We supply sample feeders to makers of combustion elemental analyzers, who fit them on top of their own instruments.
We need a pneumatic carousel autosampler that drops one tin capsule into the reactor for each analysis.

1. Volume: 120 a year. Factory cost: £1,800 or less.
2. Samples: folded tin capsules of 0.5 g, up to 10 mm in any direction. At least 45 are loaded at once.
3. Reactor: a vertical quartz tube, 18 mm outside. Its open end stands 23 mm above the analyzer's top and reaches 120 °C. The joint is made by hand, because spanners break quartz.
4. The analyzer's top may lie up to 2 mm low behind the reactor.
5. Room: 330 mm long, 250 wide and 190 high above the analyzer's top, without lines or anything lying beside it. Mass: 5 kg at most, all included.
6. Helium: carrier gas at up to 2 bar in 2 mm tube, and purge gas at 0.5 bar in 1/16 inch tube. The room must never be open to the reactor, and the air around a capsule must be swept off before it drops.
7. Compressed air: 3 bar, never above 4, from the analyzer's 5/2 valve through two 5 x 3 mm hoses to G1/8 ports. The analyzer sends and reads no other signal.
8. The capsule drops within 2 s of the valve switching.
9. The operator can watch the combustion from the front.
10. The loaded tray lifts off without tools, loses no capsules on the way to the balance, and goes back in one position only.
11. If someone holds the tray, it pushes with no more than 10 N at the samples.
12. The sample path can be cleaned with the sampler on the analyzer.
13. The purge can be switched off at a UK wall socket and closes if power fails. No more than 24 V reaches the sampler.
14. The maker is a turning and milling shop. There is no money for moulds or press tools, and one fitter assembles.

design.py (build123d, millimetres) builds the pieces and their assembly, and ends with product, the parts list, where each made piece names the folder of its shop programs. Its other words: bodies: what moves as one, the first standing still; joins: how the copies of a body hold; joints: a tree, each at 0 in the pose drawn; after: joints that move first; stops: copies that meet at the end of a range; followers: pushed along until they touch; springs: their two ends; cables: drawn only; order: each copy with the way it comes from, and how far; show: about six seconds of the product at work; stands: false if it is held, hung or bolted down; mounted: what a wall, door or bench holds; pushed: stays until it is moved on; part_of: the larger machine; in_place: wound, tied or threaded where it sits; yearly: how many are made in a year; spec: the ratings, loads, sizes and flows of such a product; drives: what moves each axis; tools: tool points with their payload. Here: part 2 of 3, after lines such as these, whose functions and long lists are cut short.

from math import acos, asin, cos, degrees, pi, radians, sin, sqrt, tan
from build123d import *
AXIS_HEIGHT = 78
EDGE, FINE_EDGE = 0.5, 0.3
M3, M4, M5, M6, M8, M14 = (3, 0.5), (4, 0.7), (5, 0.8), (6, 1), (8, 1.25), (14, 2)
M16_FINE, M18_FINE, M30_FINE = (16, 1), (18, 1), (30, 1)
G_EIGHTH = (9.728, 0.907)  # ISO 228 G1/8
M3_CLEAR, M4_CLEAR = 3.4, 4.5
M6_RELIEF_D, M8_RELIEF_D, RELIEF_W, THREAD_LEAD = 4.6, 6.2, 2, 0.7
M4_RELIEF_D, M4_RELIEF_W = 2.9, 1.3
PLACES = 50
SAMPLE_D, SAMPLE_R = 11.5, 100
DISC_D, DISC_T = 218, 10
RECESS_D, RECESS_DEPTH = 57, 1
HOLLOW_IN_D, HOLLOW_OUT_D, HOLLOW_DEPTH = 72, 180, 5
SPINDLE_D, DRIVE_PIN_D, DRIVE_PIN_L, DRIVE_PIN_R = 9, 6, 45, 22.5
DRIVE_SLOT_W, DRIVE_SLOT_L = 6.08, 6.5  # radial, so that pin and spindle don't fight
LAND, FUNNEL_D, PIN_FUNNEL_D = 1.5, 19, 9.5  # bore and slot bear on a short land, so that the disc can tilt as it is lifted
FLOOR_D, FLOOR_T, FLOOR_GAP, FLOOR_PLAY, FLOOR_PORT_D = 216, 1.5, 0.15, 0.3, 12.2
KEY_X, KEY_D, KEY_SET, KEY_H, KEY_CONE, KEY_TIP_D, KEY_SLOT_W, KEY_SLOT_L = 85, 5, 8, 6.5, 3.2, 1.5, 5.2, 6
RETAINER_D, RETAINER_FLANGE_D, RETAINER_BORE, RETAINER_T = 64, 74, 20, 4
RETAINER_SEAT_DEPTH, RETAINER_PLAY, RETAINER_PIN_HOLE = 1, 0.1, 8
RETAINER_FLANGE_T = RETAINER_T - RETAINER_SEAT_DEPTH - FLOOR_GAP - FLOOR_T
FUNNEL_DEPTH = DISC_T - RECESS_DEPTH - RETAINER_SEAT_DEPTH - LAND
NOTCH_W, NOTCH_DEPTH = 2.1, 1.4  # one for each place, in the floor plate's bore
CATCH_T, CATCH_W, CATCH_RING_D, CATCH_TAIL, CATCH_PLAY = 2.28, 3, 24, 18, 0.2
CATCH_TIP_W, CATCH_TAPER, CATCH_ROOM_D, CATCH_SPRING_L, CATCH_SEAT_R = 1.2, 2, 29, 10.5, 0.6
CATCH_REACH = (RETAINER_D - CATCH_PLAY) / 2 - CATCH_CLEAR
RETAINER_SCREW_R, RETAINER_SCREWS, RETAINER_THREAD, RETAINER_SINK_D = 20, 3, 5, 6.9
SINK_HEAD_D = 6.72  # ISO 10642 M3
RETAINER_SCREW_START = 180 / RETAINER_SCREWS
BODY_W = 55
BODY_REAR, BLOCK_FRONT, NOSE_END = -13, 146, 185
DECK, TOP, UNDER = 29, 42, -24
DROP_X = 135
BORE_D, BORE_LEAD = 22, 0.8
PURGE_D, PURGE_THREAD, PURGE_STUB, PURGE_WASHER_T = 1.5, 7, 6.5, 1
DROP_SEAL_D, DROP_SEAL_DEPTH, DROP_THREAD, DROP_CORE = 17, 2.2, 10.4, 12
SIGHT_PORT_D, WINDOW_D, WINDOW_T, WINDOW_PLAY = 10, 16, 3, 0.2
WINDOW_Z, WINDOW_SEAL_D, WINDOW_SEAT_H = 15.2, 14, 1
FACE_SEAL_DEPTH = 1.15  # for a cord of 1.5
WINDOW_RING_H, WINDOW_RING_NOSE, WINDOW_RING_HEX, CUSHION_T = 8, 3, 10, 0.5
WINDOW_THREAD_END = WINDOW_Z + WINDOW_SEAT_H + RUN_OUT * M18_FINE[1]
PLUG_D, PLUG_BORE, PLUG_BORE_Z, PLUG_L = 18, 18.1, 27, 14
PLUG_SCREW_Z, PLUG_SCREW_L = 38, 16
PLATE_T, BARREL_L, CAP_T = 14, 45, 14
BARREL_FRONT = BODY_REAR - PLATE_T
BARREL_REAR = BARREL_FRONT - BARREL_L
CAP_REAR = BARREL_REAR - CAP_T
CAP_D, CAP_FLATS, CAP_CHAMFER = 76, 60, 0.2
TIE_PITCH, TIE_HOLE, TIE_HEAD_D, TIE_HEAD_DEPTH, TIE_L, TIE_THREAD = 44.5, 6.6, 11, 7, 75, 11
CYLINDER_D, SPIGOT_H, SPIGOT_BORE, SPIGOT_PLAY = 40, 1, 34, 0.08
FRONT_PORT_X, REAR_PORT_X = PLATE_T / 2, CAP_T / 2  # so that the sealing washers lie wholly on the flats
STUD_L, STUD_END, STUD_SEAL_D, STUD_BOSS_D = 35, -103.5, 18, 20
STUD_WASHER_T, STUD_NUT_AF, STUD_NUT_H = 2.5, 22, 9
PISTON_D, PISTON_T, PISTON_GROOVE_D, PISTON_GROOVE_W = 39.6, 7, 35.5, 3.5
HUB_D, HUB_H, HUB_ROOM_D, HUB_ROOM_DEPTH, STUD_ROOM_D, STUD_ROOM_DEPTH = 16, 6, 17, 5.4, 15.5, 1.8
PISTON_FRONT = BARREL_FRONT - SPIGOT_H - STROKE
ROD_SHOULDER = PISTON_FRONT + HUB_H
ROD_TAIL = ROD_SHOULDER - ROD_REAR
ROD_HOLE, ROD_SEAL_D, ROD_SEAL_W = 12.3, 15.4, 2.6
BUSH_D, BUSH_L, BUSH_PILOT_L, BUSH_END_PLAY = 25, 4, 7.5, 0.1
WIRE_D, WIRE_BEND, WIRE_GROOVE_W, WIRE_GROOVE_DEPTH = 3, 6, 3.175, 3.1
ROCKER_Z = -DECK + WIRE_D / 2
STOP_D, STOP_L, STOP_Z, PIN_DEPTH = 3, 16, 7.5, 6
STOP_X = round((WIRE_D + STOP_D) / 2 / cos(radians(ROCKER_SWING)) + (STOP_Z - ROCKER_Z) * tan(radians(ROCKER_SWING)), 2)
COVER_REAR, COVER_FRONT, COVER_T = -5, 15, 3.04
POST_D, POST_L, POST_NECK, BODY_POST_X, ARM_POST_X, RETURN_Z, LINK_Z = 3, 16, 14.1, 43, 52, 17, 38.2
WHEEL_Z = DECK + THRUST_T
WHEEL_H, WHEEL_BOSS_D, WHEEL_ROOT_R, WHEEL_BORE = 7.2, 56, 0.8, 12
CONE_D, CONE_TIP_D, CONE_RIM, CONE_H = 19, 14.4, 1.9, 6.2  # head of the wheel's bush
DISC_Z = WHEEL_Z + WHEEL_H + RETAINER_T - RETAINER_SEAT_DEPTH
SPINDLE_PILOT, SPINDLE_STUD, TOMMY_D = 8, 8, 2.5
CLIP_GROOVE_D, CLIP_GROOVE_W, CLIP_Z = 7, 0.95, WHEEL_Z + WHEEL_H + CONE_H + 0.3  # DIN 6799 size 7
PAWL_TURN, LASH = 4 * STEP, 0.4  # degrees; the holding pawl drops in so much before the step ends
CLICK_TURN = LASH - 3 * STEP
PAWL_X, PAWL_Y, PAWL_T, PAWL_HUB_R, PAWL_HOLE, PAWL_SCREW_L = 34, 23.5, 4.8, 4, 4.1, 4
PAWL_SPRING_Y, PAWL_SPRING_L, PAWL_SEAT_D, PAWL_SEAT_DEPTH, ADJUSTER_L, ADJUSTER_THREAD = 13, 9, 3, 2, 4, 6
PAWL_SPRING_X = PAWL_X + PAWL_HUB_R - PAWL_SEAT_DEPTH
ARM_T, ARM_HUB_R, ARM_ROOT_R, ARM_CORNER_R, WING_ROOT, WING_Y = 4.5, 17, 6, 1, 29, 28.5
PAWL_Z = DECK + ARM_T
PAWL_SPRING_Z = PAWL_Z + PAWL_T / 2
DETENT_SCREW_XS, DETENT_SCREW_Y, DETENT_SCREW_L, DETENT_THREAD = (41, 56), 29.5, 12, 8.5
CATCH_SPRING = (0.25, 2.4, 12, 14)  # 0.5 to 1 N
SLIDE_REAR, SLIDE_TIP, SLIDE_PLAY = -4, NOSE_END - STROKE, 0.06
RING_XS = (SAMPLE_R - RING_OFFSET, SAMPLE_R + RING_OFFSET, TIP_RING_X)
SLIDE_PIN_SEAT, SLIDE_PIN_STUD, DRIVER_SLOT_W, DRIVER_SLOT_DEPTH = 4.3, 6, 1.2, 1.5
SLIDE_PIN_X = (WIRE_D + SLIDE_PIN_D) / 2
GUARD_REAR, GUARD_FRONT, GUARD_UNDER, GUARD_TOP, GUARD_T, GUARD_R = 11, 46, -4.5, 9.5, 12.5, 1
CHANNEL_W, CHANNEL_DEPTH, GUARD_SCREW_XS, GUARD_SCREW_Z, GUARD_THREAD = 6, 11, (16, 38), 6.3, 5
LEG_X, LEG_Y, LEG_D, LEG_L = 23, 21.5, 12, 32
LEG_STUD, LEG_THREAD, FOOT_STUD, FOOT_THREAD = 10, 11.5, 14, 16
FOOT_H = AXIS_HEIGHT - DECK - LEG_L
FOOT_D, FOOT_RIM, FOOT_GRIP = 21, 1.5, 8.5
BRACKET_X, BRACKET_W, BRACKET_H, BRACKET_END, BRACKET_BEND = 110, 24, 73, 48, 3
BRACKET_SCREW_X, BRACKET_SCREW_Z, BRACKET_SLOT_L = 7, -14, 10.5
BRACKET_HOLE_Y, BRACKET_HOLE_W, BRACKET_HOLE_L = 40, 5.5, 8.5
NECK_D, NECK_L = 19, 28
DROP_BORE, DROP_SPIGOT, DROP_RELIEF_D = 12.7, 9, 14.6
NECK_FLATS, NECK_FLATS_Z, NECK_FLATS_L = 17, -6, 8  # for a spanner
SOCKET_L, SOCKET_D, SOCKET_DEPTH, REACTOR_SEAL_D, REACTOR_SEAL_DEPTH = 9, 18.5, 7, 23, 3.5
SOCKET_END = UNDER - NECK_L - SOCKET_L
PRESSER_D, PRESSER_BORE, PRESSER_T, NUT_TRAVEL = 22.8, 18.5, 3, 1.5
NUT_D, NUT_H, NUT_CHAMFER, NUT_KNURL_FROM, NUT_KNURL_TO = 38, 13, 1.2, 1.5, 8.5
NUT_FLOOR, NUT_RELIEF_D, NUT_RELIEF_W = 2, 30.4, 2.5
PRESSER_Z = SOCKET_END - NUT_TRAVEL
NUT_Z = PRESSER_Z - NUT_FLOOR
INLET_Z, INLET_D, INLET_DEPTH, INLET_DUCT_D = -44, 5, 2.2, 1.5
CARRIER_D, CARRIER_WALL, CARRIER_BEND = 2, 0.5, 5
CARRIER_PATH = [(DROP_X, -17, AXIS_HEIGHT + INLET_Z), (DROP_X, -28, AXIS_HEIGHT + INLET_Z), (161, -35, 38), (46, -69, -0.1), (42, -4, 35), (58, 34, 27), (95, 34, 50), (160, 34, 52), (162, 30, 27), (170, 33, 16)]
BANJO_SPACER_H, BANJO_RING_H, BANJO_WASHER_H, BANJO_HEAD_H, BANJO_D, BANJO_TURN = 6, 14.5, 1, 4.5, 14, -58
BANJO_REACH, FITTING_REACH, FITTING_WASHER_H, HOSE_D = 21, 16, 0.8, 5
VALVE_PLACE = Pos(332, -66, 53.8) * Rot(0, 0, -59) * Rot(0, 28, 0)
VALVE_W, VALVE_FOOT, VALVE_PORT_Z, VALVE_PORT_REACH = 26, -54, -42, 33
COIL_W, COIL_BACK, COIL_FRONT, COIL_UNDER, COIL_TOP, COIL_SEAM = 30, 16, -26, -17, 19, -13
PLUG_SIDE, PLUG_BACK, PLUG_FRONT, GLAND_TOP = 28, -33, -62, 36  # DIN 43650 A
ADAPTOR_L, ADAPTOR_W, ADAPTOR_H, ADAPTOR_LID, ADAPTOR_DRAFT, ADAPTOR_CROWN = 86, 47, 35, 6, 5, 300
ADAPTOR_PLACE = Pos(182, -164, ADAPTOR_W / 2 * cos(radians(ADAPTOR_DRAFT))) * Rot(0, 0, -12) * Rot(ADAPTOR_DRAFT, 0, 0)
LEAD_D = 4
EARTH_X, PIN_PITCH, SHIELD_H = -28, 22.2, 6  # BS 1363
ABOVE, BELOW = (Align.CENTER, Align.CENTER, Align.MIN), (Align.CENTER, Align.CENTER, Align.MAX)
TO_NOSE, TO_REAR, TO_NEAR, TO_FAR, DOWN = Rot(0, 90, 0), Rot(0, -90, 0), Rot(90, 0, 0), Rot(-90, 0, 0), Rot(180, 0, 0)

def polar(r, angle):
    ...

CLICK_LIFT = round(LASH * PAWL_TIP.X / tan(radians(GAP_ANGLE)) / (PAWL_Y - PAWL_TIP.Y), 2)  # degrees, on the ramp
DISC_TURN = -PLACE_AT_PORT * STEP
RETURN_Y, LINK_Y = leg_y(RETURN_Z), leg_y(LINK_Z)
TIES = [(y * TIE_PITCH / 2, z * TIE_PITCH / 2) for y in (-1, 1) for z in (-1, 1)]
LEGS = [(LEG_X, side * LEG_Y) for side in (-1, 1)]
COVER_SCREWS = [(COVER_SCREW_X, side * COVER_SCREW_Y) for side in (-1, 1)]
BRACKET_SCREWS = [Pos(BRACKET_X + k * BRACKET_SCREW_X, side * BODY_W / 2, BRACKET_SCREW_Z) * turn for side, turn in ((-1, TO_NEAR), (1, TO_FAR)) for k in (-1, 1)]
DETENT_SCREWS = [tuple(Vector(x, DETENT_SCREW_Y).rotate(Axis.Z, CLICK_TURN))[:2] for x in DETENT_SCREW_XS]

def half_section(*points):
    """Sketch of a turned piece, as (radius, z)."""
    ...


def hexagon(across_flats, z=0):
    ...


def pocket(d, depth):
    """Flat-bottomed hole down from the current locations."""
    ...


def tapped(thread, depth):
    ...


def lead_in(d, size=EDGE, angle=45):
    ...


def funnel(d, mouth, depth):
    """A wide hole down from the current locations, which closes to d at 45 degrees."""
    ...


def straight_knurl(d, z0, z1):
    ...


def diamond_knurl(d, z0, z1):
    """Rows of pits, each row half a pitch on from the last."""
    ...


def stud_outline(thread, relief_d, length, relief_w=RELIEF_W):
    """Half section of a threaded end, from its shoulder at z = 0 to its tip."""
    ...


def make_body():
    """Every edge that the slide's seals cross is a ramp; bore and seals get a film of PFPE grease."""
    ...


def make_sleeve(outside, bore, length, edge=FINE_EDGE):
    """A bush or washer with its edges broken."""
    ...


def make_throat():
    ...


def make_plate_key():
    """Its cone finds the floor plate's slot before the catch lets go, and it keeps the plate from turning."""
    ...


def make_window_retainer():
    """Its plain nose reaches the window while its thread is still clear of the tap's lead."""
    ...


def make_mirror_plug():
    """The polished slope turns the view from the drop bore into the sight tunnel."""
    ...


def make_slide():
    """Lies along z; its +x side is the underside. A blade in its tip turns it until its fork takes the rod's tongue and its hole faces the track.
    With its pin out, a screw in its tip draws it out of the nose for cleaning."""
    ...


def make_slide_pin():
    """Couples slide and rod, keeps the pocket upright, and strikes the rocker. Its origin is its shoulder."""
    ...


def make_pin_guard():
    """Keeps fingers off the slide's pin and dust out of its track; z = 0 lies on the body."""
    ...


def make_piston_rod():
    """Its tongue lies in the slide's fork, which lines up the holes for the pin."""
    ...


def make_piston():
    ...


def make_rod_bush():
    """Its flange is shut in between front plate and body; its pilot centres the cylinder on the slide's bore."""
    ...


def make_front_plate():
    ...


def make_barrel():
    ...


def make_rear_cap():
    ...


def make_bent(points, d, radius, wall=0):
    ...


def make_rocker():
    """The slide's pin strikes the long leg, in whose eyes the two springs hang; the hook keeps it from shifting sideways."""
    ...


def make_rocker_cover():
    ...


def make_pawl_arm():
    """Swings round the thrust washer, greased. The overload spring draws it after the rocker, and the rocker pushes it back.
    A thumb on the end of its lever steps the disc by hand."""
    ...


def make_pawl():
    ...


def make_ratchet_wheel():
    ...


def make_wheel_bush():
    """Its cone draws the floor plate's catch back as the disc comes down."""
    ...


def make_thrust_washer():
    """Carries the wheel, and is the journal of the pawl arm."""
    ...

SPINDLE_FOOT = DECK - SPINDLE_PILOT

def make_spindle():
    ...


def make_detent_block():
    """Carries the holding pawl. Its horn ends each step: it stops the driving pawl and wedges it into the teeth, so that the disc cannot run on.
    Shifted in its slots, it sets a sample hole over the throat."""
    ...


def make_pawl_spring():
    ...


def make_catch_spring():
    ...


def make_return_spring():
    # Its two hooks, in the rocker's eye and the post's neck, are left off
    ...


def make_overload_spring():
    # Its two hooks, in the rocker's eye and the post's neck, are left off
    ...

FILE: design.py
def make_carousel():
    """Hole 0 and the driving pin lie on +x."""
    with BuildPart() as disc:
        Cylinder(DISC_D / 2, DISC_T, align=ABOVE)
        chamfer(disc.edges().filter_by(GeomType.CIRCLE), EDGE)
        with Locations((0, 0, DISC_T)):
            pocket(RECESS_D, RECESS_DEPTH)
            lead_in(RECESS_D)
        with BuildSketch():
            Circle(HOLLOW_OUT_D / 2)
            Circle(HOLLOW_IN_D / 2, mode=Mode.SUBTRACT)
        extrude(amount=HOLLOW_DEPTH, mode=Mode.SUBTRACT)
        with Locations(DOWN):
            pocket(RETAINER_D + RETAINER_PLAY, RETAINER_SEAT_DEPTH)
        with Locations((0, HOLLOW_IN_D / 2, 0)):
            Box(2 * CATCH_W, HOLLOW_IN_D - RETAINER_D + CATCH_W, RETAINER_SEAT_DEPTH, align=ABOVE, mode=Mode.SUBTRACT)  # lets the catch out
        with Locations(Pos(0, 0, RETAINER_SEAT_DEPTH) * DOWN):
            funnel(SPINDLE_D, FUNNEL_D, FUNNEL_DEPTH)
            with Locations((DRIVE_PIN_R, 0)):
                funnel(DRIVE_PIN_D, PIN_FUNNEL_D, FUNNEL_DEPTH)
            with PolarLocations(RETAINER_SCREW_R, RETAINER_SCREWS, RETAINER_SCREW_START):
                tapped(M3, RETAINER_THREAD)
        Hole(SPINDLE_D / 2)
        with BuildSketch():
            with Locations((DRIVE_PIN_R, 0)):
                SlotOverall(DRIVE_SLOT_L, DRIVE_SLOT_W)
        extrude(amount=DISC_T, mode=Mode.SUBTRACT)
        with PolarLocations(SAMPLE_R, PLACES):
            Hole(SAMPLE_D / 2)
    return disc.part


def make_floor_plate():
    """Stands still under the samples, and lets one fall at the throat. It is levelled and faced, and hangs on the retainer alone."""
    bore = (RETAINER_D + FLOOR_PLAY) / 2
    with BuildPart() as plate:
        with BuildSketch():
            Circle(FLOOR_D / 2)
            Circle(bore, mode=Mode.SUBTRACT)
            with PolarLocations(bore, PLACES, 90):
                Rectangle(2 * NOTCH_DEPTH, NOTCH_W, mode=Mode.SUBTRACT)
            with Locations((SAMPLE_R, 0)):
                Circle(FLOOR_PORT_D / 2, mode=Mode.SUBTRACT)
            with Locations((KEY_X, 0)):
                SlotOverall(KEY_SLOT_L, KEY_SLOT_W, mode=Mode.SUBTRACT)
        extrude(amount=FLOOR_T)
    return plate.part


def make_plate_retainer():
    """Carries the floor plate close under the disc, and guides its catch along y."""
    with BuildPart() as retainer:
        Cylinder(RETAINER_D / 2, RETAINER_T, align=ABOVE)
        chamfer(retainer.edges().sort_by(Axis.Z)[-1], FINE_EDGE)
        Cylinder(RETAINER_FLANGE_D / 2, RETAINER_FLANGE_T, align=ABOVE)
        Hole(RETAINER_BORE / 2)
        with BuildSketch(Plane.XY.offset(RETAINER_FLANGE_T)):
            Circle(CATCH_ROOM_D / 2)
            with Locations((0, -CATCH_TAIL - CATCH_SPRING_L)):
                RectangleRounded(CATCH_W + CATCH_PLAY, RETAINER_FLANGE_D, CATCH_SEAT_R, align=(Align.CENTER, Align.MIN))
        extrude(amount=RETAINER_T, mode=Mode.SUBTRACT)
        with Locations((DRIVE_PIN_R, 0)):
            Hole(RETAINER_PIN_HOLE / 2)
        with Locations(DOWN):
            with PolarLocations(RETAINER_SCREW_R, RETAINER_SCREWS, RETAINER_SCREW_START):
                CounterSinkHole(M3_CLEAR / 2, RETAINER_SINK_D / 2, counter_sink_angle=90)
    return retainer.part


def make_plate_catch():
    """Off the machine its spring pushes its tip into a notch of the floor plate, which locks the plate to the disc."""
    side = [(CATCH_W / 2, -CATCH_TAIL), (CATCH_W / 2, CATCH_REACH - CATCH_TAPER), (CATCH_TIP_W / 2, CATCH_REACH)]
    with BuildPart() as catch:
        with BuildSketch():
            Circle(CATCH_RING_D / 2)
            Polygon(*side, *[(-x, y) for x, y in side[::-1]], align=None)
            Circle((CONE_D + CATCH_PLAY) / 2, mode=Mode.SUBTRACT)
        extrude(amount=CATCH_T)
    return catch.part


def make_leg():
    with BuildPart() as leg:
        Cylinder(LEG_D / 2, LEG_L, align=BELOW)
        chamfer(leg.edges().filter_by(GeomType.CIRCLE), FINE_EDGE)
        revolve(half_section((0, 0), *stud_outline(M6, M6_RELIEF_D, LEG_STUD)), Axis.Z)
        with Locations(Pos(0, 0, -LEG_L) * DOWN):
            tapped(M6, FOOT_THREAD)
    return leg.part


def make_foot():
    """Its shank is knurled: it is screwed out until the body stands level."""
    with BuildPart() as foot:
        revolve(half_section((0, -FOOT_H), (FOOT_D / 2 - EDGE, -FOOT_H), (FOOT_D / 2, EDGE - FOOT_H), (FOOT_D / 2, FOOT_RIM - FOOT_H), (LEG_D / 2, -FOOT_GRIP),
                             (LEG_D / 2, -EDGE), (LEG_D / 2 - EDGE, 0), *stud_outline(M6, M6_RELIEF_D, FOOT_STUD)), Axis.Z)
        diamond_knurl(LEG_D, EDGE - FOOT_GRIP, -EDGE)
    return foot.part


def make_bracket():
    """Holds the body to the analyzer's top, on which z = 0 lies. Its upright is slotted, so that it doesn't draw the body down.
    An M4 screw with a washer, as long as the analyzer's top asks for, goes through its foot."""
    y = BODY_W / 2
    with BuildPart() as bracket:
        with BuildSketch(Plane.YZ) as profile:
            Polygon((y, 0), (BRACKET_END, 0), (BRACKET_END, COVER_T), (y + COVER_T, COVER_T), (y + COVER_T, BRACKET_H), (y, BRACKET_H), align=None)
            fillet(profile.vertices().sort_by_distance(Vector(y, 0))[0], BRACKET_BEND + COVER_T)
            fillet(profile.vertices().sort_by_distance(Vector(y + COVER_T, COVER_T))[0], BRACKET_BEND)
        extrude(amount=BRACKET_W / 2, both=True)
        with BuildSketch(Plane.XZ):
            with Locations(*[(k * BRACKET_SCREW_X, AXIS_HEIGHT + BRACKET_SCREW_Z) for k in (-1, 1)]):
                SlotOverall(BRACKET_SLOT_L, M4_CLEAR, rotation=90)
        extrude(amount=BRACKET_END, both=True, mode=Mode.SUBTRACT)
        with BuildSketch():
            with Locations((0, BRACKET_HOLE_Y)):
                SlotOverall(BRACKET_HOLE_L, BRACKET_HOLE_W, rotation=90)
        extrude(amount=COVER_T, mode=Mode.SUBTRACT)
    return bracket.part


def make_drop_tube():
    """Its origin is the shoulder under the body."""
    end = -NECK_L - SOCKET_L
    with BuildPart() as tube:
        with Locations((0, 0, end)):
            Cylinder(M30_FINE[0] / 2, SOCKET_L, align=ABOVE)
        with Locations((0, 0, DROP_SEAL_DEPTH)):
            Cylinder(M16_FINE[0] / 2, DROP_SPIGOT - DROP_SEAL_DEPTH, align=ABOVE)
        rims = tube.edges().filter_by(GeomType.CIRCLE).sort_by(Axis.Z)
        chamfer([rims[0], rims[1], rims[-1]], THREAD_LEAD)
        Cylinder(NECK_D / 2, NECK_L, align=BELOW)
        Cylinder(DROP_RELIEF_D / 2, DROP_SEAL_DEPTH, align=ABOVE)
        Hole(DROP_BORE / 2)
        with Locations(*[(side * (NECK_FLATS + NECK_D) / 2, 0, NECK_FLATS_Z) for side in (-1, 1)]):
            Box(NECK_D, NECK_D, NECK_FLATS_L, mode=Mode.SUBTRACT)
        with Locations(Pos(0, 0, end) * DOWN):
            pocket(SOCKET_D, SOCKET_DEPTH)
            pocket(REACTOR_SEAL_D, REACTOR_SEAL_DEPTH)
        with Locations(Pos(0, -NECK_D / 2, INLET_Z - UNDER) * TO_NEAR):
            pocket(INLET_D, INLET_DEPTH)
            pocket(INLET_DUCT_D, NECK_D / 2)
    return tube.part


def make_pressure_washer():
    """Enters the gland, so that the nut never seats before the seal grips."""
    return make_sleeve(PRESSER_D, PRESSER_BORE, PRESSER_T, edge=0)


def make_reactor_nut():
    """Knurled; it squeezes the seal onto the reactor."""
    with BuildPart() as nut:
        Cylinder(NUT_D / 2, NUT_H, align=ABOVE)
        chamfer(nut.edges().filter_by(GeomType.CIRCLE), NUT_CHAMFER)
        with Locations((0, 0, NUT_H)):
            pocket(M30_FINE[0], NUT_H - NUT_FLOOR)
        with Locations((0, 0, NUT_FLOOR + NUT_RELIEF_W)):
            pocket(NUT_RELIEF_D, NUT_RELIEF_W)
        Hole(PRESSER_BORE / 2)
        straight_knurl(NUT_D, NUT_KNURL_FROM, NUT_KNURL_TO)
    return nut.part


CARRIER_CORNERS = [tuple(Vector(p) - Vector(CARRIER_PATH[0])) for p in CARRIER_PATH]


def make_carrier_tube():
    return make_bent(CARRIER_CORNERS, CARRIER_D, CARRIER_BEND, CARRIER_WALL)


# Bought parts


def make_o_ring(bore, cord):
    with BuildPart() as ring:
        Torus((bore + cord) / 2, cord / 2)
    return ring.part


def make_dowel(d, length):
    with BuildPart() as dowel:
        Cylinder(d / 2, length, align=ABOVE)
        chamfer(dowel.edges().filter_by(GeomType.CIRCLE), d / 10)
    return dowel.part


def make_spring_post():
    with BuildPart() as post:
        Cylinder(POST_D / 2, POST_L, align=ABOVE)
        chamfer(post.edges().filter_by(GeomType.CIRCLE), 0.2)
        with Locations((0, 0, POST_NECK)):
            Cylinder(POST_D / 2, 1, mode=Mode.SUBTRACT)
            Cylinder(POST_D / 4, 1)
    return post.part


def make_cap_screw(d, length, head_d, key):
    with BuildPart() as screw:
        Cylinder(head_d / 2, d, align=ABOVE)
        Cylinder(d / 2, length, align=BELOW)
        rims = screw.edges().filter_by(GeomType.CIRCLE).sort_by(Axis.Z)
        chamfer([rims[0], rims[-1]], d / 12)
        extrude(hexagon(key, d), -0.55 * d, mode=Mode.SUBTRACT)
    return screw.part


def make_button_screw():
    with BuildPart() as screw:
        revolve(half_section((0, -10), (1.55, -10), (2, -9.5), (2, 0), (3.8, 0), (3.8, 0.35), (3.3, 1.1), (1.6, 2.2), (0, 2.2)), Axis.Z)
        extrude(hexagon(2.5, 2.2), -1.3, mode=Mode.SUBTRACT)
    return screw.part


def make_countersunk_screw():
    with BuildPart() as screw:
        revolve(half_section((0, -8), (1.2, -8), (1.5, -7.7), (1.5, 1.5 - SINK_HEAD_D / 2), (SINK_HEAD_D / 2, 0), (0, 0)), Axis.Z)
        extrude(hexagon(2), -1.3, mode=Mode.SUBTRACT)
    return screw.part


def make_set_screw(d, length, key):
    with BuildPart() as screw:
        Cylinder(d / 2, length, align=BELOW)
        chamfer(screw.edges().filter_by(GeomType.CIRCLE), min(d / 8, 1.2))
        extrude(hexagon(key), -0.45 * d, mode=Mode.SUBTRACT)
    return screw.part


def make_shoulder_screw():
    with BuildPart() as screw:
        revolve(half_section((0, -PAWL_SCREW_L), (1.2, -PAWL_SCREW_L), (1.5, 0.3 - PAWL_SCREW_L), (1.5, 0), (2, 0), (2, 5), (3.5, 5), (3.5, 7.7), (3.2, 8), (0, 8)), Axis.Z)
        extrude(hexagon(2, 8), -2, mode=Mode.SUBTRACT)
    return screw.part


def crowned(across_flats, z0, z1):
    """Half section of a hexagon's blank, with its corners turned off."""
    r, corner = across_flats / 2 - 0.1, 0.6 * across_flats
    drop = (corner - r) * tan(radians(30))
    return half_section((0, z0), (r, z0), (corner, z0 + drop), (corner, z1 - drop), (r, z1), (0, z1))


def make_nut(d, across_flats, height):
    with BuildPart() as nut:
        extrude(hexagon(across_flats), height)
        revolve(crowned(across_flats, 0, height), Axis.Z, mode=Mode.INTERSECT)
        Hole(d / 2)
    return nut.part


def make_e_clip():
    with BuildPart() as clip:
        with BuildSketch():
            Circle(7)
            Circle(CLIP_GROOVE_D / 2, mode=Mode.SUBTRACT)
            Rectangle(7, 5.9, align=(Align.MIN, Align.CENTER), mode=Mode.SUBTRACT)
        extrude(amount=0.9)
    return clip.part


def make_window():
    with BuildPart() as window:
        Cylinder(WINDOW_D / 2, WINDOW_T, align=ABOVE)
    return window.part


def hose_nut(z):
    """Neck of a push-on fitting, and its nut with a hexagon and a knurled round, up to z."""
    Cylinder(2.4, z - 8, align=ABOVE)
    extrude(hexagon(8, z - 9), 3.5)
    with Locations((0, 0, z)):
        Cylinder(4, 6, align=BELOW)
    diamond_knurl(8, z - 5.4, z - 0.4)


def make_air_fitting():
    with BuildPart() as fitting:
        extrude(hexagon(13), 4.5)
        revolve(crowned(13, 0, 4.5), Axis.Z, mode=Mode.INTERSECT)
        Cylinder(G_EIGHTH[0] / 2, 6, align=BELOW)
        hose_nut(FITTING_REACH)
        Hole(1.5)
    return fitting.part


def make_banjo_ring():
    """Its bolt lies along x, its nipple along z."""
    with BuildPart() as ring:
        hose_nut(BANJO_REACH)
        Cylinder(3.3, BANJO_D / 2 + 2.5, align=ABOVE)
        Cylinder(BANJO_D / 2, BANJO_RING_H, rotation=(0, 90, 0))
        Cylinder(5, BANJO_RING_H, rotation=(0, 90, 0), mode=Mode.SUBTRACT)
        Cylinder(1.5, BANJO_REACH, align=ABOVE, mode=Mode.SUBTRACT)
    return ring.part


BANJO_GRIP = BANJO_SPACER_H + BANJO_RING_H + BANJO_WASHER_H


def make_banjo_bolt():
    """The socket in its head sets the throttle."""
    r, port, tip = G_EIGHTH[0] / 2, -BANJO_WASHER_H - BANJO_RING_H / 2, -BANJO_GRIP - 6.5
    with BuildPart() as bolt:
        extrude(hexagon(BANJO_D), BANJO_HEAD_H)
        revolve(crowned(BANJO_D, 0, BANJO_HEAD_H), Axis.Z, mode=Mode.INTERSECT)
        revolve(half_section((0, 0), (r, 0), (r, port + 3), (3.5, port + 3), (3.5, port - 3), (r, port - 3), (r, tip), (2, tip), (2, port + 2), (0, port + 2)), Axis.Z)
        with Locations(Pos(0, 0, port) * TO_NEAR):
            Hole(1.5)
        extrude(hexagon(2, BANJO_HEAD_H), -2, mode=Mode.SUBTRACT)
    return bolt.part


def make_hose_coupling():
    with BuildPart() as coupling:
        hose_nut(FITTING_REACH)
        Cylinder(5, 5, align=ABOVE)
        Hole(1.5)
    return coupling.part


def make_gas_union(stub_d, stub_l, reach, tube_d):
    """Compression fitting: stub, hexagon and nut; the tube enters 6 deep."""
    with BuildPart() as union:
        Cylinder(stub_d / 2, stub_l, align=BELOW)
        Cylinder(2.5, reach, align=ABOVE)
        extrude(hexagon(8), 3)
        extrude(hexagon(8, reach - 7), 6)
        Hole(0.5)
        with Locations((0, 0, reach)):
            pocket(tube_d, 6)
    return union.part


def make_tube_nut(tube_d):
    """Male nut with its ferrule."""
    with BuildPart() as nut:
        extrude(hexagon(8), 4)
        revolve(half_section((0, 4), (2.5, 4), (2.5, 10), (1.8, 10), (tube_d / 2 + 0.2, 13), (0, 13)), Axis.Z)
        Hole(tube_d / 2)
    return nut.part


def make_valve_body():
    with BuildPart() as valve:
        with BuildSketch(Plane.XY.offset(VALVE_FOOT)):
            RectangleRounded(VALVE_W, VALVE_W, 4)
        extrude(amount=COIL_UNDER - VALVE_FOOT)
        with Locations((0, 0, COIL_UNDER)):
            Cylinder(5, COIL_TOP - COIL_UNDER, align=ABOVE)
        with Locations((0, 0, COIL_TOP)):
            Cylinder(9.5, 1, align=ABOVE)
            Cylinder(8, 6, align=ABOVE)
            Cylinder(6, 7.5, align=ABOVE)
        straight_knurl(16, COIL_TOP + 1.5, COIL_TOP + 6)
        with Locations(Pos(0, 0, VALVE_PORT_Z) * TO_NEAR):
            Cylinder(4.5, 2 * VALVE_PORT_REACH - 4)
        for side in (-1, 1):
            for start, length, flats in ((VALVE_W / 2, 5, 13), (VALVE_PORT_REACH - 9, 9, 11)):
                with BuildSketch(Plane((0, side * start, VALVE_PORT_Z), z_dir=(0, side, 0))):
                    RegularPolygon(flats / 2, 6, major_radius=False)
                extrude(amount=length)
    return valve.part


def make_valve_coil():
    with BuildPart() as coil:
        with Locations((0, COIL_BACK, COIL_UNDER)):
            Box(COIL_W, COIL_BACK - COIL_FRONT, COIL_TOP - COIL_UNDER, align=(Align.CENTER, Align.MAX, Align.MIN))
        fillet(coil.edges(), 2)
        # A sunk panel on each side, and the seam between yoke and terminal box
        with BuildSketch(*[Plane.YZ.offset(side * COIL_W / 2) for side in (-1, 1)]):
            with Locations((COIL_SEAM + 2, COIL_UNDER + 3)):
                RectangleRounded(COIL_BACK - COIL_SEAM - 5, COIL_TOP - COIL_UNDER - 6, 1.5, align=Align.MIN)
        extrude(amount=0.5, both=True, mode=Mode.SUBTRACT)
        with BuildSketch(Plane.XZ.offset(-COIL_SEAM)):
            with Locations((0, (COIL_TOP + COIL_UNDER) / 2)):
                Rectangle(2 * COIL_W, 2 * COIL_W)
                RectangleRounded(COIL_W - 2, COIL_TOP - COIL_UNDER - 2, 1, mode=Mode.SUBTRACT)
        extrude(amount=3, mode=Mode.SUBTRACT)
        with Locations((0, COIL_FRONT, 0)):
            Box(PLUG_SIDE - 2, COIL_FRONT - PLUG_BACK, PLUG_SIDE - 2, align=(Align.CENTER, Align.MAX, Align.CENTER))
        Hole(5)
    return coil.part


GLAND_Y = (PLUG_BACK + PLUG_FRONT) / 2


def make_valve_plug():
    with BuildPart() as plug:
        with Locations((0, GLAND_Y, 0)):
            Box(PLUG_SIDE, PLUG_BACK - PLUG_FRONT, PLUG_SIDE)
            fillet(plug.edges(), 1)
            Cylinder(12, GLAND_TOP - 9, align=ABOVE)
            Cylinder(8, GLAND_TOP, align=ABOVE)
        with BuildSketch(Plane((0, GLAND_Y, GLAND_TOP - 7))):
            RegularPolygon(10, 6, major_radius=False)
        extrude(amount=5)
        with Locations(Pos(0, PLUG_FRONT, 0) * TO_NEAR):
            pocket(6.5, 2.5)
        with Locations(*[(side * PLUG_SIDE / 2, GLAND_Y, 0) for side in (-1, 1)]):
            Box(0.8, 15, 20, mode=Mode.SUBTRACT)  # sunk panels
    return plug.part


def make_gland_nut():
    with BuildPart() as nut:
        # The turns of its PG9 thread, drawn as rings
        revolve(half_section((0, 0), *[(7.6 if k % 2 else 6.9, 0.7 * k) for k in range(11)], (0, 7)), Axis.Z)
        extrude(hexagon(18, 7), 4)
        Hole(4)
    return nut.part


def make_plug_screw():
    with BuildPart() as screw:
        Cylinder(2.8, 2.2, align=ABOVE)
        fillet(screw.edges().sort_by(Axis.Z)[-1], 1)
        with Locations((0, 0, 2.2)):
            for turn in (0, 90):
                Box(3.2, 0.7, 2, rotation=(0, 0, turn), mode=Mode.SUBTRACT)
    return screw.part


def make_adaptor():
    """Lies on its side, with its pins toward +y."""
    with BuildPart() as case:
        for y, inset in ((ADAPTOR_LID, 1.5), (0, 0), (-ADAPTOR_H, ADAPTOR_H * tan(radians(ADAPTOR_DRAFT)))):
            with BuildSketch(Plane.XZ.offset(-y)):
                RectangleRounded(ADAPTOR_L - 2 * inset, ADAPTOR_W - 2 * inset, 4)
        loft(ruled=True)
        with BuildSketch():
            with Locations((0, ADAPTOR_CROWN - ADAPTOR_H + 0.5)):
                Circle(ADAPTOR_CROWN)
        extrude(amount=ADAPTOR_W, both=True, mode=Mode.INTERSECT)
        fillet(case.faces().sort_by(Axis.Y)[0].edges(), 2.5)
        # Ribs on the back, and the seam of the lid
        with BuildSketch(Plane.XY.offset(-0.5), *[Plane.XY.offset(side * 3.4 * k - 0.5) for k in range(1, 5) for side in (-1, 1)]):
            with Locations((0, -ADAPTOR_H)):
                Rectangle(ADAPTOR_L - 20, 12)
            with Locations((0, ADAPTOR_CROWN - ADAPTOR_H + 1.3)):
                Circle(ADAPTOR_CROWN, mode=Mode.SUBTRACT)
        extrude(amount=1, mode=Mode.SUBTRACT)
        with BuildSketch(Plane.XZ):
            Rectangle(2 * ADAPTOR_L, 2 * ADAPTOR_W)
            RectangleRounded(ADAPTOR_L - 1.6, ADAPTOR_W - 1.6, 3.2, mode=Mode.SUBTRACT)
        extrude(amount=0.4, both=True, mode=Mode.SUBTRACT)
        # Plug face, earth pin and strain relief
        with BuildSketch(Plane.XZ.offset(-ADAPTOR_LID)) as shield:
            Polygon((EARTH_X - 8, -10), (EARTH_X + 18, 1 - ADAPTOR_W / 2), (EARTH_X + 34, 1 - ADAPTOR_W / 2), (EARTH_X + 34, ADAPTOR_W / 2 - 1), (EARTH_X + 18, ADAPTOR_W / 2 - 1), (EARTH_X - 8, 10), align=None)
            fillet(shield.vertices(), 6)
        extrude(amount=-SHIELD_H)
        with Locations((EARTH_X, ADAPTOR_LID + SHIELD_H, 0)):
            Box(8, 22.7, 4, align=(Align.CENTER, Align.MIN, Align.CENTER))
        with Locations(*[(EARTH_X + PIN_PITCH, ADAPTOR_LID + SHIELD_H, side * PIN_PITCH / 2) for side in (-1, 1)]):
            Box(4, 9, 6.35, align=(Align.CENTER, Align.MIN, Align.CENTER))
        with Locations(Pos(ADAPTOR_L / 2 - 3, -12, 0) * TO_NOSE):
            Cone(5, 2.8, 20, align=ABOVE)
        with BuildSketch(*[Plane.YZ.offset(ADAPTOR_L / 2 + 2.5 * k) for k in range(1, 7)]):
            with Locations((-12, 0)):
                Circle(6)
                Circle(2.4, mode=Mode.SUBTRACT)
        extrude(amount=1, mode=Mode.SUBTRACT)
    return case.part


def make_mains_pin():
    with BuildPart() as pin:
        Box(4, 8.7, 6.35, align=(Align.CENTER, Align.MIN, Align.CENTER))
        chamfer(pin.faces().sort_by(Axis.Y)[-1].edges(), 1)
    return pin.part


def at(x=0, y=0, z=0):
    return Pos(x, y, AXIS_HEIGHT + z)


def point(x=0, y=0, z=0):
    return [x, y, AXIS_HEIGHT + z]


def aimed(start, toward):
    return Plane(start, z_dir=Vector(toward) - Vector(start)).location


def spot(place, *local):
    return tuple((place * Pos(*local)).position)


BANJO_PLACE = at(CAP_REAR + REAR_PORT_X, 0, -CAP_FLATS / 2)
BANJO_RING_PLACE = BANJO_PLACE * Pos(0, 0, -BANJO_SPACER_H - BANJO_RING_H / 2) * Rot(0, 0, BANJO_TURN) * TO_NOSE
FITTING_PLACE = at(BARREL_FRONT + FRONT_PORT_X, -BODY_W / 2 - FITTING_WASHER_H) * TO_NEAR
PURGE_PLACE, PURGE_REACH = at(SAMPLE_R, 0, UNDER - PURGE_WASHER_T) * DOWN, 10
INLET_PLACE = at(DROP_X, -NECK_D / 2, INLET_Z) * TO_NEAR
INLET_REACH = 6 - NECK_D / 2 - CARRIER_PATH[0][1]
COUPLING_PLACES = [aimed((190, 78, 5), (204, 70, 5)), aimed((124, 135, 5), (137, 126, 5))]
TAIL_NUT_PLACE = aimed((430, -128, 30), (435, -138, 18))
GLAND_NUT_PLACE = aimed((333, -108, 73), (344, -111, 66))
WHEEL_PLACE = at(z=WHEEL_Z) * Rot(0, 0, DISC_TURN)
CATCH_PLACE = WHEEL_PLACE * Pos(0, 0, WHEEL_H + RETAINER_FLANGE_T)
CATCH_SPRING_PLACE = CATCH_PLACE * Pos(0, -CATCH_TAIL, CATCH_SPRING[1] / 2) * TO_NEAR
ARM_PLACE, DETENT_PLACE = (at(z=DECK) * Rot(0, 0, turn) for turn in (PAWL_TURN, CLICK_TURN))
PAWL_PLACES = [carrier * Pos(PAWL_X, PAWL_Y, ARM_T) * Rot(0, 0, lift) for carrier, lift in ((ARM_PLACE, 0), (DETENT_PLACE, CLICK_LIFT))]
PAWL_SPRING_PLACES = [carrier * Pos(PAWL_SPRING_X + radians(lift) * (PAWL_Y - PAWL_SPRING_Y), PAWL_SPRING_Y, PAWL_SPRING_Z - DECK) * TO_NOSE for carrier, lift in ((ARM_PLACE, 0), (DETENT_PLACE, CLICK_LIFT))]

if __name__ == "__main__":
    leg, foot, post = make_leg(), make_foot(), make_spring_post()
    bracket, bracket_screw = make_bracket(), make_cap_screw(4, 10, 7, 3)
    tie_screw, cover_screw, guard_screw, retainer_screw = make_cap_screw(6, TIE_L, 10, 5), make_button_screw(), make_cap_screw(3, 16, 5.5, 2.5), make_countersunk_screw()
    pawl, pawl_screw, pawl_spring, adjuster, detent_screw = make_pawl(), make_shoulder_screw(), make_pawl_spring(), make_set_screw(4, ADJUSTER_L, 2), make_cap_screw(3, DETENT_SCREW_L, 5.5, 2.5)
    slide_seal, barrel_seal, coupling, mains_pin = make_o_ring(18, 2), make_o_ring(43, 1.5), make_hose_coupling(), make_mains_pin()
    assembly = Compound(children=[
        at() * make_body(),  # Body-1
        at(SAMPLE_R, 0, TOP) * make_throat(),  # Throat-1
        at(KEY_X, 0, TOP) * make_plate_key(),  # Plate key-1
        at(DROP_X, 0, WINDOW_Z - FACE_SEAL_DEPTH / 2) * make_o_ring(11, 1.5),  # Window seal-1
        at(DROP_X, 0, WINDOW_Z) * make_window(),  # Window-1
        at(DROP_X, 0, WINDOW_Z + WINDOW_T) * make_sleeve(WINDOW_D, SIGHT_PORT_D, CUSHION_T, edge=0),  # Window cushion-1
        at(DROP_X, 0, WINDOW_Z + WINDOW_T + CUSHION_T) * make_window_retainer(),  # Window retainer-1
        at(DROP_X, 0, TOP) * make_mirror_plug(),  # Mirror plug-1
        at(DROP_X, -PLUG_D / 2 - PLUG_SCREW_L, PLUG_SCREW_Z) * TO_NEAR * make_set_screw(5, PLUG_SCREW_L, 2.5),  # Mirror screw-1
        at(SLIDE_REAR) * TO_NOSE * make_slide(),  # Slide-1
        *[at(x) * TO_NOSE * slide_seal for x in RING_XS],  # Slide seal
        at(SLIDE_PIN_X, SLIDE_PIN_SEAT) * TO_NEAR * make_slide_pin(),  # Slide pin-1
        at(0, -BODY_W / 2) * TO_NEAR * make_pin_guard(),  # Pin guard-1
        *[at(x, -BODY_W / 2 - GUARD_T, GUARD_SCREW_Z) * TO_NEAR * guard_screw for x in GUARD_SCREW_XS],  # Guard screw
        at(ROD_SHOULDER) * TO_NOSE * make_piston_rod(),  # Piston rod-1
        at(ROD_SHOULDER - RELIEF_W / 2) * TO_NOSE * make_o_ring(6, 1.2),  # Rod end seal-1
        at(PISTON_FRONT - PISTON_T) * TO_NOSE * make_piston(),  # Piston-1
        at(PISTON_FRONT - PISTON_T / 2) * TO_NOSE * make_o_ring(35.5, 2.65),  # Piston seal-1
        at(BARREL_FRONT) * make_front_plate(),  # Front plate-1
        at(BODY_REAR) * TO_NOSE * make_rod_bush(),  # Rod bush-1
        at(BODY_REAR - BUSH_L - ROD_SEAL_W / 2) * TO_NOSE * make_o_ring(12, 2),  # Rod seal-1
        at(BARREL_REAR) * make_barrel(),  # Barrel-1
        *[at(x) * TO_NOSE * barrel_seal for x in (BARREL_FRONT + FACE_SEAL_DEPTH / 2, BARREL_REAR - FACE_SEAL_DEPTH / 2)],  # Barrel seal
        at(CAP_REAR) * make_rear_cap(),  # Rear cap-1
        *[at(CAP_REAR + TIE_HEAD_DEPTH, y, z) * TO_REAR * tie_screw for y, z in TIES],  # Tie screw
        at(STUD_END) * TO_REAR * make_set_screw(14, STUD_L, 6),  # Stop stud-1
        at(CAP_REAR) * TO_REAR * make_sleeve(STUD_SEAL_D, M14[0] - 0.6, STUD_WASHER_T, edge=0),  # Stud seal-1
        at(CAP_REAR) * TO_REAR * make_sleeve(28, STUD_SEAL_D, STUD_WASHER_T, edge=0),  # Stud washer-1
        at(CAP_REAR - STUD_WASHER_T) * TO_REAR * make_nut(14, STUD_NUT_AF, STUD_NUT_H),  # Stud nut-1
        FITTING_PLACE * make_air_fitting(),  # Air fitting-1
        FITTING_PLACE * DOWN * make_sleeve(13, 10, FITTING_WASHER_H, edge=0),  # Fitting washer-1
        BANJO_PLACE * DOWN * make_sleeve(BANJO_D - 0.5, 10, BANJO_SPACER_H, edge=0),  # Banjo spacer-1
        BANJO_RING_PLACE * make_banjo_ring(),  # Banjo ring-1
        BANJO_PLACE * Pos(0, 0, -BANJO_GRIP) * make_sleeve(BANJO_D - 0.5, 10, BANJO_WASHER_H, edge=0),  # Banjo washer-1
        BANJO_PLACE * Pos(0, 0, -BANJO_GRIP) * DOWN * make_banjo_bolt(),  # Banjo bolt-1
        at(z=ROCKER_Z) * make_rocker(),  # Rocker-1
        at(z=-DECK - COVER_T) * make_rocker_cover(),  # Rocker cover-1
        *[at(x, y, -DECK - COVER_T) * DOWN * cover_screw for x, y in COVER_SCREWS],  # Cover screw
        at(STOP_X, PIN_DEPTH - BODY_W / 2, STOP_Z) * TO_NEAR * make_dowel(STOP_D, STOP_L),  # Stop pin-1
        ARM_PLACE * make_pawl_arm(),  # Pawl arm-1
        *[place * pawl for place in PAWL_PLACES],  # Pawl
        *[place * pawl_screw for place in PAWL_PLACES],  # Pawl screw
        *[place * pawl_spring for place in PAWL_SPRING_PLACES],  # Pawl spring
        *[place * Pos(0, 0, PAWL_SPRING_L + ADJUSTER_L) * adjuster for place in PAWL_SPRING_PLACES],  # Pawl adjuster
        at(BODY_POST_X, PIN_DEPTH - BODY_W / 2, RETURN_Z) * TO_NEAR * post,  # Spring post-1
        at(ARM_POST_X, LINK_Y, LINK_Z - POST_NECK) * post,  # Spring post-2
        at(WIRE_D / 2, RETURN_Y, RETURN_Z) * TO_NOSE * make_return_spring(),  # Return spring-1

        at(WIRE_D / 2, LINK_Y, LINK_Z) * TO_NOSE * make_overload_spring(),  # Overload spring-1
        at(z=SPINDLE_FOOT) * make_spindle(),  # Spindle-1
        at(z=DECK) * make_thrust_washer(),  # Thrust washer-1
        WHEEL_PLACE * make_ratchet_wheel(),  # Ratchet wheel-1
        WHEEL_PLACE * make_wheel_bush(),  # Wheel bush-1
        WHEEL_PLACE * Pos(DRIVE_PIN_R, 0) * make_dowel(DRIVE_PIN_D, DRIVE_PIN_L),  # Driving pin-1
        at(z=CLIP_Z) * make_e_clip(),  # Wheel clip-1
        DETENT_PLACE * make_detent_block(),  # Detent block-1
        *[at(x, y, PAWL_Z) * detent_screw for x, y in DETENT_SCREWS],  # Detent screw
        WHEEL_PLACE * Pos(0, 0, DISC_Z - WHEEL_Z) * make_carousel(),  # Carousel-1
        WHEEL_PLACE * Pos(0, 0, WHEEL_H) * make_plate_retainer(),  # Plate retainer-1
        *[WHEEL_PLACE * Pos(polar(RETAINER_SCREW_R, RETAINER_SCREW_START + k * 360 / RETAINER_SCREWS)) * Pos(0, 0, WHEEL_H + (RETAINER_SINK_D - SINK_HEAD_D) / 2) * DOWN * retainer_screw for k in range(RETAINER_SCREWS)],  # Retainer screw
        CATCH_PLACE * make_plate_catch(),  # Plate catch-1
        CATCH_SPRING_PLACE * make_catch_spring(),  # Catch spring-1
        at(z=DISC_Z - FLOOR_GAP - FLOOR_T) * make_floor_plate(),  # Floor plate-1
        *[at(x, y, -DECK) * leg for x, y in LEGS],  # Leg
        *[at(x, y, -DECK - LEG_L) * foot for x, y in LEGS],  # Foot
        *[Pos(BRACKET_X, 0) * Rot(0, 0, turn) * bracket for turn in (180, 0)],  # Bracket
        *[at() * place * Pos(0, 0, COVER_T) * bracket_screw for place in BRACKET_SCREWS],  # Bracket screw
        at(DROP_X, 0, UNDER) * make_drop_tube(),  # Drop tube-1
        at(DROP_X, 0, UNDER + DROP_SEAL_DEPTH / 2) * make_o_ring(14, 1.5),  # Drop tube seal-1
        at(DROP_X, 0, (PRESSER_Z + PRESSER_T + SOCKET_END + REACTOR_SEAL_DEPTH) / 2) * make_o_ring(18, 2.5),  # Reactor seal-1
        at(DROP_X, 0, PRESSER_Z) * make_pressure_washer(),  # Pressure washer-1
        at(DROP_X, 0, NUT_Z) * make_reactor_nut(),  # Reactor nut-1
        INLET_PLACE * make_gas_union(INLET_D - 0.05, INLET_DEPTH, INLET_REACH, CARRIER_D),  # Carrier union-1
        Pos(CARRIER_PATH[0]) * make_carrier_tube(),  # Carrier tube-1
        aimed(CARRIER_PATH[-1], CARRIER_PATH[-2]) * Pos(0, 0, 8) * DOWN * make_tube_nut(CARRIER_D),  # Carrier nut-1
        PURGE_PLACE * make_gas_union(M5[0], PURGE_STUB, PURGE_REACH, 1.6),  # Purge union-1
        PURGE_PLACE * DOWN * make_sleeve(8, 5.1, PURGE_WASHER_T, edge=0),  # Purge washer-1
        TAIL_NUT_PLACE * make_tube_nut(1.6),  # Purge nut-1
        *[place * coupling for place in COUPLING_PLACES],  # Hose coupling
        VALVE_PLACE * make_valve_body(),  # Valve body-1
        VALVE_PLACE * make_valve_coil(),  # Valve coil-1
        VALVE_PLACE * make_valve_plug(),  # Valve plug-1
        VALVE_PLACE * Pos(0, PLUG_FRONT + 2.5, 0) * TO_NEAR * make_plug_screw(),  # Valve plug screw-1
        GLAND_NUT_PLACE * Pos(0, 0, -13) * make_sleeve(13.5, LEAD_D, 5),  # Gland ring-1
        GLAND_NUT_PLACE * Pos(0, 0, -5) * make_sleeve(13.5, 8, 0.8, edge=0),  # Gland washer-1
        GLAND_NUT_PLACE * make_gland_nut(),  # Gland nut-1
        ADAPTOR_PLACE * make_adaptor(),  # Adaptor-1
        *[ADAPTOR_PLACE * Pos(EARTH_X + PIN_PITCH, ADAPTOR_LID + SHIELD_H + 9, side * PIN_PITCH / 2) * mains_pin for side in (-1, 1)],  # Mains pin
    ])


def route(*points):
    """A hose or cable on the frame, through points; each leads on toward the next."""
    p = [Vector(q) for q in points]
    ways = [((b - q).normalized() + (q - a).normalized() if 0 < k < len(p) - 1 else b - a).normalized() for k, (a, q, b) in enumerate(zip([p[0], *p], p, [*p[1:], p[-1]]))]
    return [["frame", [round(v, 2) for v in q], [round(v, 3) for v in way]] for q, way in zip(p, ways)]


def hank(*turns):
    """The adaptor's spare lead, wound and tied; each turn is its lowest point and half its width."""
    tie, points = Vector(350, -111, 50), []
    for k, (low, width) in enumerate(turns):
        long = (tie + Vector(-2, 0, 2) * (k - 2) - Vector(low)) / 2
        wide = Vector(0.62, -0.78, 0) * width
        points += [Vector(low) + long * (1 + cos(radians(a))) + wide * sin(radians(a)) for a in range(60, 361, 60)]
    return points


def made(name, material, finish, **more):
    return {name: {"folder": name.lower().replace(" ", "_"), "material": material, "finish": finish, **more}}


def thread(size, z0, z1, male=True, x=0, y=0):
    return {"male": male, "d": size[0], "pitch": size[1], "from": [x, y, z0], "to": [x, y, z1]}


def rubber(name, size, compound):
    return {name: {"bought": f"ORING {size}", "material": f"rubber {compound}", "finish": "black rubber"}}


def put(*copies, way=(0, 0, 1), travel=60):
    return {"put": list(copies), "from": list(way), "travel": travel}


def each(name, count):
    return [f"{name}-{k + 1}" for k in range(count)]


ALUMINIUM, STAINLESS, HARDENING = "aluminium 6061-T6", "stainless steel 303", "stainless steel 420"
BRIGHT, PALE, BLACK = "stainless steel", "#c4c4c2 anodised", "#222126 anodised"
NOSE, REAR, NEAR, FAR, BENEATH = (1, 0, 0), (-1, 0, 0), (0, -1, 0), (0, 1, 0), (0, 0, -1)
VALVE, ADAPTOR, BANJO = "2/2 solenoid valve 24 V 8 W with DIN 43650 plug", "plug-in adaptor BS 1363, class II, fused, 230 V to 24 V 0.5 A", "banjo flow regulator G1/8, throttling both ways, for 5 x 3 hose"
THREAD_SEAL = "thread-sealing washer M14, steel with a bonded NBR lip"

product = {
    "name": "Pneumatic carousel autosampler",
    "yearly": 120,
    "part_of": "elemental analyzer",
    "stands": False,
    "mounted": ["Reactor nut-1", *each("Foot", 2)],  # the nut grips the reactor, and the feet only stand on the analyzer; the brackets still need its holes
    "pieces": {
        **made("Body", ALUMINIUM, PALE, threads=[thread(M18_FINE, PLUG_BORE_Z, WINDOW_THREAD_END, False, DROP_X), thread(M16_FINE, UNDER + DROP_SEAL_DEPTH, UNDER + DROP_THREAD, False, DROP_X),
                                                 thread(M6, SPINDLE_FOOT, BORE_D / 2, False), *[thread(M6, -DECK, LEG_THREAD - DECK, False, x, y) for x, y in LEGS]]),
        **made("Throat", STAINLESS, BRIGHT),
        **made("Plate key", STAINLESS, BRIGHT),
        **made("Window retainer", ALUMINIUM, BLACK, threads=[thread(M18_FINE, WINDOW_RING_NOSE, WINDOW_RING_H)]),
        **made("Mirror plug", ALUMINIUM, "aluminium"),
        **made("Slide", STAINLESS, BRIGHT, threads=[{"male": False, "d": M4[0], "pitch": M4[1], "from": [0, SLIDE_PIN_SEAT, SLIDE_PIN_X - SLIDE_REAR], "to": [0, BORE_D / 2, SLIDE_PIN_X - SLIDE_REAR]}]),
        **made("Slide pin", HARDENING, BRIGHT, threads=[thread(M4, -M4_RELIEF_W, -SLIDE_PIN_STUD)]),
        **made("Pin guard", ALUMINIUM, PALE),
        **made("Piston rod", STAINLESS, BRIGHT, threads=[thread(M8, -RELIEF_W, -ROD_TAIL)]),
        **made("Piston", ALUMINIUM, "aluminium", threads=[thread(M8, STUD_ROOM_DEPTH, PISTON_T + HUB_H - RELIEF_W, False)]),
        **made("Front plate", ALUMINIUM, BLACK),
        **made("Rod bush", "phosphor bronze", "bronze"),
        **made("Barrel", "aluminium 6063-T6", PALE),
        **made("Rear cap", ALUMINIUM, BLACK, threads=[{"male": False, "d": M14[0], "pitch": M14[1], "from": [0, 0, 0], "to": [CAP_T + SPIGOT_H, 0, 0]}]),
        **made("Rocker", "stainless spring steel 301", BRIGHT),
        **made("Rocker cover", "aluminium 5052-H32", PALE),
        **made("Pawl arm", ALUMINIUM, PALE),
        **made("Pawl", HARDENING, BRIGHT),
        **made("Pawl spring", "stainless steel 304", BRIGHT),
        **made("Return spring", "stainless steel 304", BRIGHT),
        **made("Overload spring", "stainless steel 304", BRIGHT),
        **made("Catch spring", "stainless steel 304", BRIGHT),
        **made("Spindle", HARDENING, BRIGHT, threads=[thread(M6, -RELIEF_W, -SPINDLE_STUD)]),
        **made("Thrust washer", "acetal (POM)", "white plastic"),
        **made("Ratchet wheel", HARDENING, BRIGHT),
        **made("Wheel bush", "phosphor bronze", "bronze"),
        **made("Detent block", "brass C360", "brass"),
        **made("Carousel", ALUMINIUM, BLACK),
        **made("Plate retainer", "acetal (POM)", "black plastic"),
        **made("Plate catch", "stainless steel 304", BRIGHT),
        **made("Floor plate", "aluminium 5052-H32", BLACK),
        **made("Leg", ALUMINIUM, PALE, threads=[thread(M6, RELIEF_W, LEG_STUD), thread(M6, -LEG_L, FOOT_THREAD - LEG_L, False)]),
        **made("Foot", STAINLESS, BRIGHT, threads=[thread(M6, RELIEF_W, FOOT_STUD)]),
        **made("Bracket", "aluminium 5052-H32", PALE),
        **made("Drop tube", "stainless steel 304", BRIGHT, threads=[thread(M16_FINE, DROP_SEAL_DEPTH, DROP_SPIGOT), thread(M30_FINE, -NECK_L, -NECK_L - SOCKET_L)]),
        **made("Pressure washer", STAINLESS, BRIGHT),
        **made("Reactor nut", STAINLESS, BRIGHT, threads=[thread(M30_FINE, NUT_FLOOR + NUT_RELIEF_W, NUT_H, False)]),
        **made("Carrier tube", "stainless steel 316", BRIGHT),
        **rubber("Window seal", "11x1.5", "FKM"),
        **rubber("Slide seal", "18x2", "FKM"),
        **rubber("Drop tube seal", "14x1.5", "FKM"),
        **rubber("Reactor seal", "18x2.5", "FKM"),
        **rubber("Piston seal", "35.5x2.65", "NBR"),
        **rubber("Rod seal", "12x2", "NBR"),
        **rubber("Rod end seal", "6x1.2", "NBR"),
        **rubber("Barrel seal", "43x1.5", "NBR"),
        "Window": {"bought": "fused quartz window 16 x 3", "material": "glass", "finish": "clear", "grams": 1.3},
        "Window cushion": {"bought": "PTFE washer 10 x 16 x 0.5", "material": "PTFE", "finish": "white plastic", "grams": 0.1},
        "Mirror screw": {"bought": f"ISO4026 M5x{PLUG_SCREW_L}", "finish": BRIGHT},
        "Tie screw": {"bought": f"ISO4762 M6x{TIE_L}", "finish": "blackened steel"},
        "Stop stud": {"bought": f"ISO4026 M14x{STUD_L}", "finish": BRIGHT},  # this size is sold as DIN 913, of the same form
        "Stud washer": {"bought": THREAD_SEAL, "material": "steel", "finish": "brass", "grams": 7},
        "Stud seal": {"bought": THREAD_SEAL, "material": "rubber NBR", "finish": "black rubber", "grams": 0.4},
        "Stud nut": {"bought": "hexagon lock nut M14, 22 across flats", "material": "steel", "finish": "zinc steel", "grams": 18, "threads": [thread(M14, 0, STUD_NUT_H, False)]},
        "Air fitting": {"bought": "straight push-on fitting G1/8 for 5 x 3 hose", "material": "brass", "finish": "nickel", "grams": 12, "threads": [thread(G_EIGHTH, 0, -6)]},
        "Fitting washer": {"bought": "nylon sealing washer G1/8", "material": "PA6", "finish": "black plastic", "grams": 0.1},
        "Banjo spacer": {"bought": BANJO, "material": "PA6", "finish": "black plastic", "grams": 0.5},
        "Banjo ring": {"bought": BANJO, "material": "brass", "finish": "nickel", "grams": 13},
        "Banjo washer": {"bought": BANJO, "material": "PA6", "finish": "black plastic", "grams": 0.1},
        "Banjo bolt": {"bought": BANJO, "material": "brass", "finish": "nickel", "grams": 19, "threads": [thread(G_EIGHTH, 2 - BANJO_GRIP, -6.5 - BANJO_GRIP)]},
        "Hose coupling": {"bought": "push-on coupling for 5 x 3 hose", "material": "brass", "finish": "nickel", "grams": 6},
        "Cover screw": {"bought": "ISO7380 M4x10", "finish": BRIGHT},
        "Stop pin": {"bought": f"grooved pin DIN 1473 {STOP_D} x {STOP_L}", "material": "steel", "finish": BRIGHT, "grams": 0.9},
        "Pawl adjuster": {"bought": f"ISO4026 M4x{ADJUSTER_L}"},
        "Pawl screw": {"bought": "shoulder screw 4 x 5, M3, stainless", "finish": BRIGHT, "grams": 1.6, "threads": [thread(M3, 0, -PAWL_SCREW_L)]},
        "Spring post": {"bought": "grooved pin with neck DIN 1469 3 x 16", "material": "steel", "finish": BRIGHT, "grams": 0.9},
        "Driving pin": {"bought": f"hardened stainless dowel pin ISO 8734 {DRIVE_PIN_D} x {DRIVE_PIN_L}", "material": HARDENING, "finish": BRIGHT, "grams": 10},
        "Wheel clip": {"bought": "DIN6799 7"},
        "Detent screw": {"bought": f"ISO4762 M3x{DETENT_SCREW_L}", "finish": BRIGHT},
        "Guard screw": {"bought": "ISO4762 M3x16", "finish": BRIGHT},
        "Bracket screw": {"bought": "ISO4762 M4x10", "finish": BRIGHT},
        "Retainer screw": {"bought": "ISO10642 M3x8", "finish": BRIGHT},
        "Carrier union": {"bought": "compression union with solder stub for 2 mm tube", "material": "stainless steel 316", "finish": BRIGHT, "grams": 5},
        "Carrier nut": {"bought": "male nut with ferrule for 2 mm tube", "material": "stainless steel 316", "finish": BRIGHT, "grams": 2.5},
        "Purge union": {"bought": "compression union M5 for 1/16 inch tube", "material": "stainless steel 316", "finish": BRIGHT, "grams": 5, "threads": [thread(M5, 0, -PURGE_STUB)]},
        "Purge washer": {"bought": "PTFE sealing washer M5 x 1.2", "material": "PTFE", "finish": "white plastic", "grams": 0.1},  # drawn as the union squeezes it, to 1
        "Purge nut": {"bought": "male nut with ferrule for 1/16 inch tube", "material": "stainless steel 316", "finish": BRIGHT, "grams": 2.5},
        "Valve body": {"bought": VALVE, "material": "stainless steel 316", "finish": BRIGHT, "grams": 210},
        "Valve coil": {"bought": VALVE, "finish": "black plastic", "grams": 130},
        "Valve plug": {"bought": VALVE, "finish": "black plastic", "grams": 22},
        "Valve plug screw": {"bought": VALVE, "finish": "zinc steel", "grams": 0.4},
        "Gland ring": {"bought": "sealing ring of a PG9 gland", "material": "rubber NBR", "finish": "black rubber", "grams": 0.8},
        "Gland washer": {"bought": "pressure washer of a PG9 gland", "material": "steel", "finish": "zinc steel", "grams": 0.6},
        "Gland nut": {"bought": "gland nut PG9", "finish": "black plastic", "grams": 2.5},
        "Adaptor": {"bought": ADAPTOR, "finish": "black plastic", "grams": 110},
        "Mains pin": {"bought": ADAPTOR, "material": "brass", "finish": "nickel", "grams": 1.8},
    },
    "bodies": {
        "frame": ["Body-1"],
        "slide": ["Slide-1", *each("Slide seal", 3), "Slide pin-1", "Piston rod-1", "Rod end seal-1", "Piston-1", "Piston seal-1"],
        "rocker": ["Rocker-1"],
        "arm": ["Pawl arm-1", "Pawl screw-1", "Pawl adjuster-1", "Spring post-2"],
        "pawl": ["Pawl-1"],
        "carousel": ["Ratchet wheel-1", "Wheel bush-1", "Driving pin-1", "Carousel-1", "Plate retainer-1", *each("Retainer screw", RETAINER_SCREWS), "Plate catch-1", "Catch spring-1"],
        "detent": ["Pawl-2"],
    },
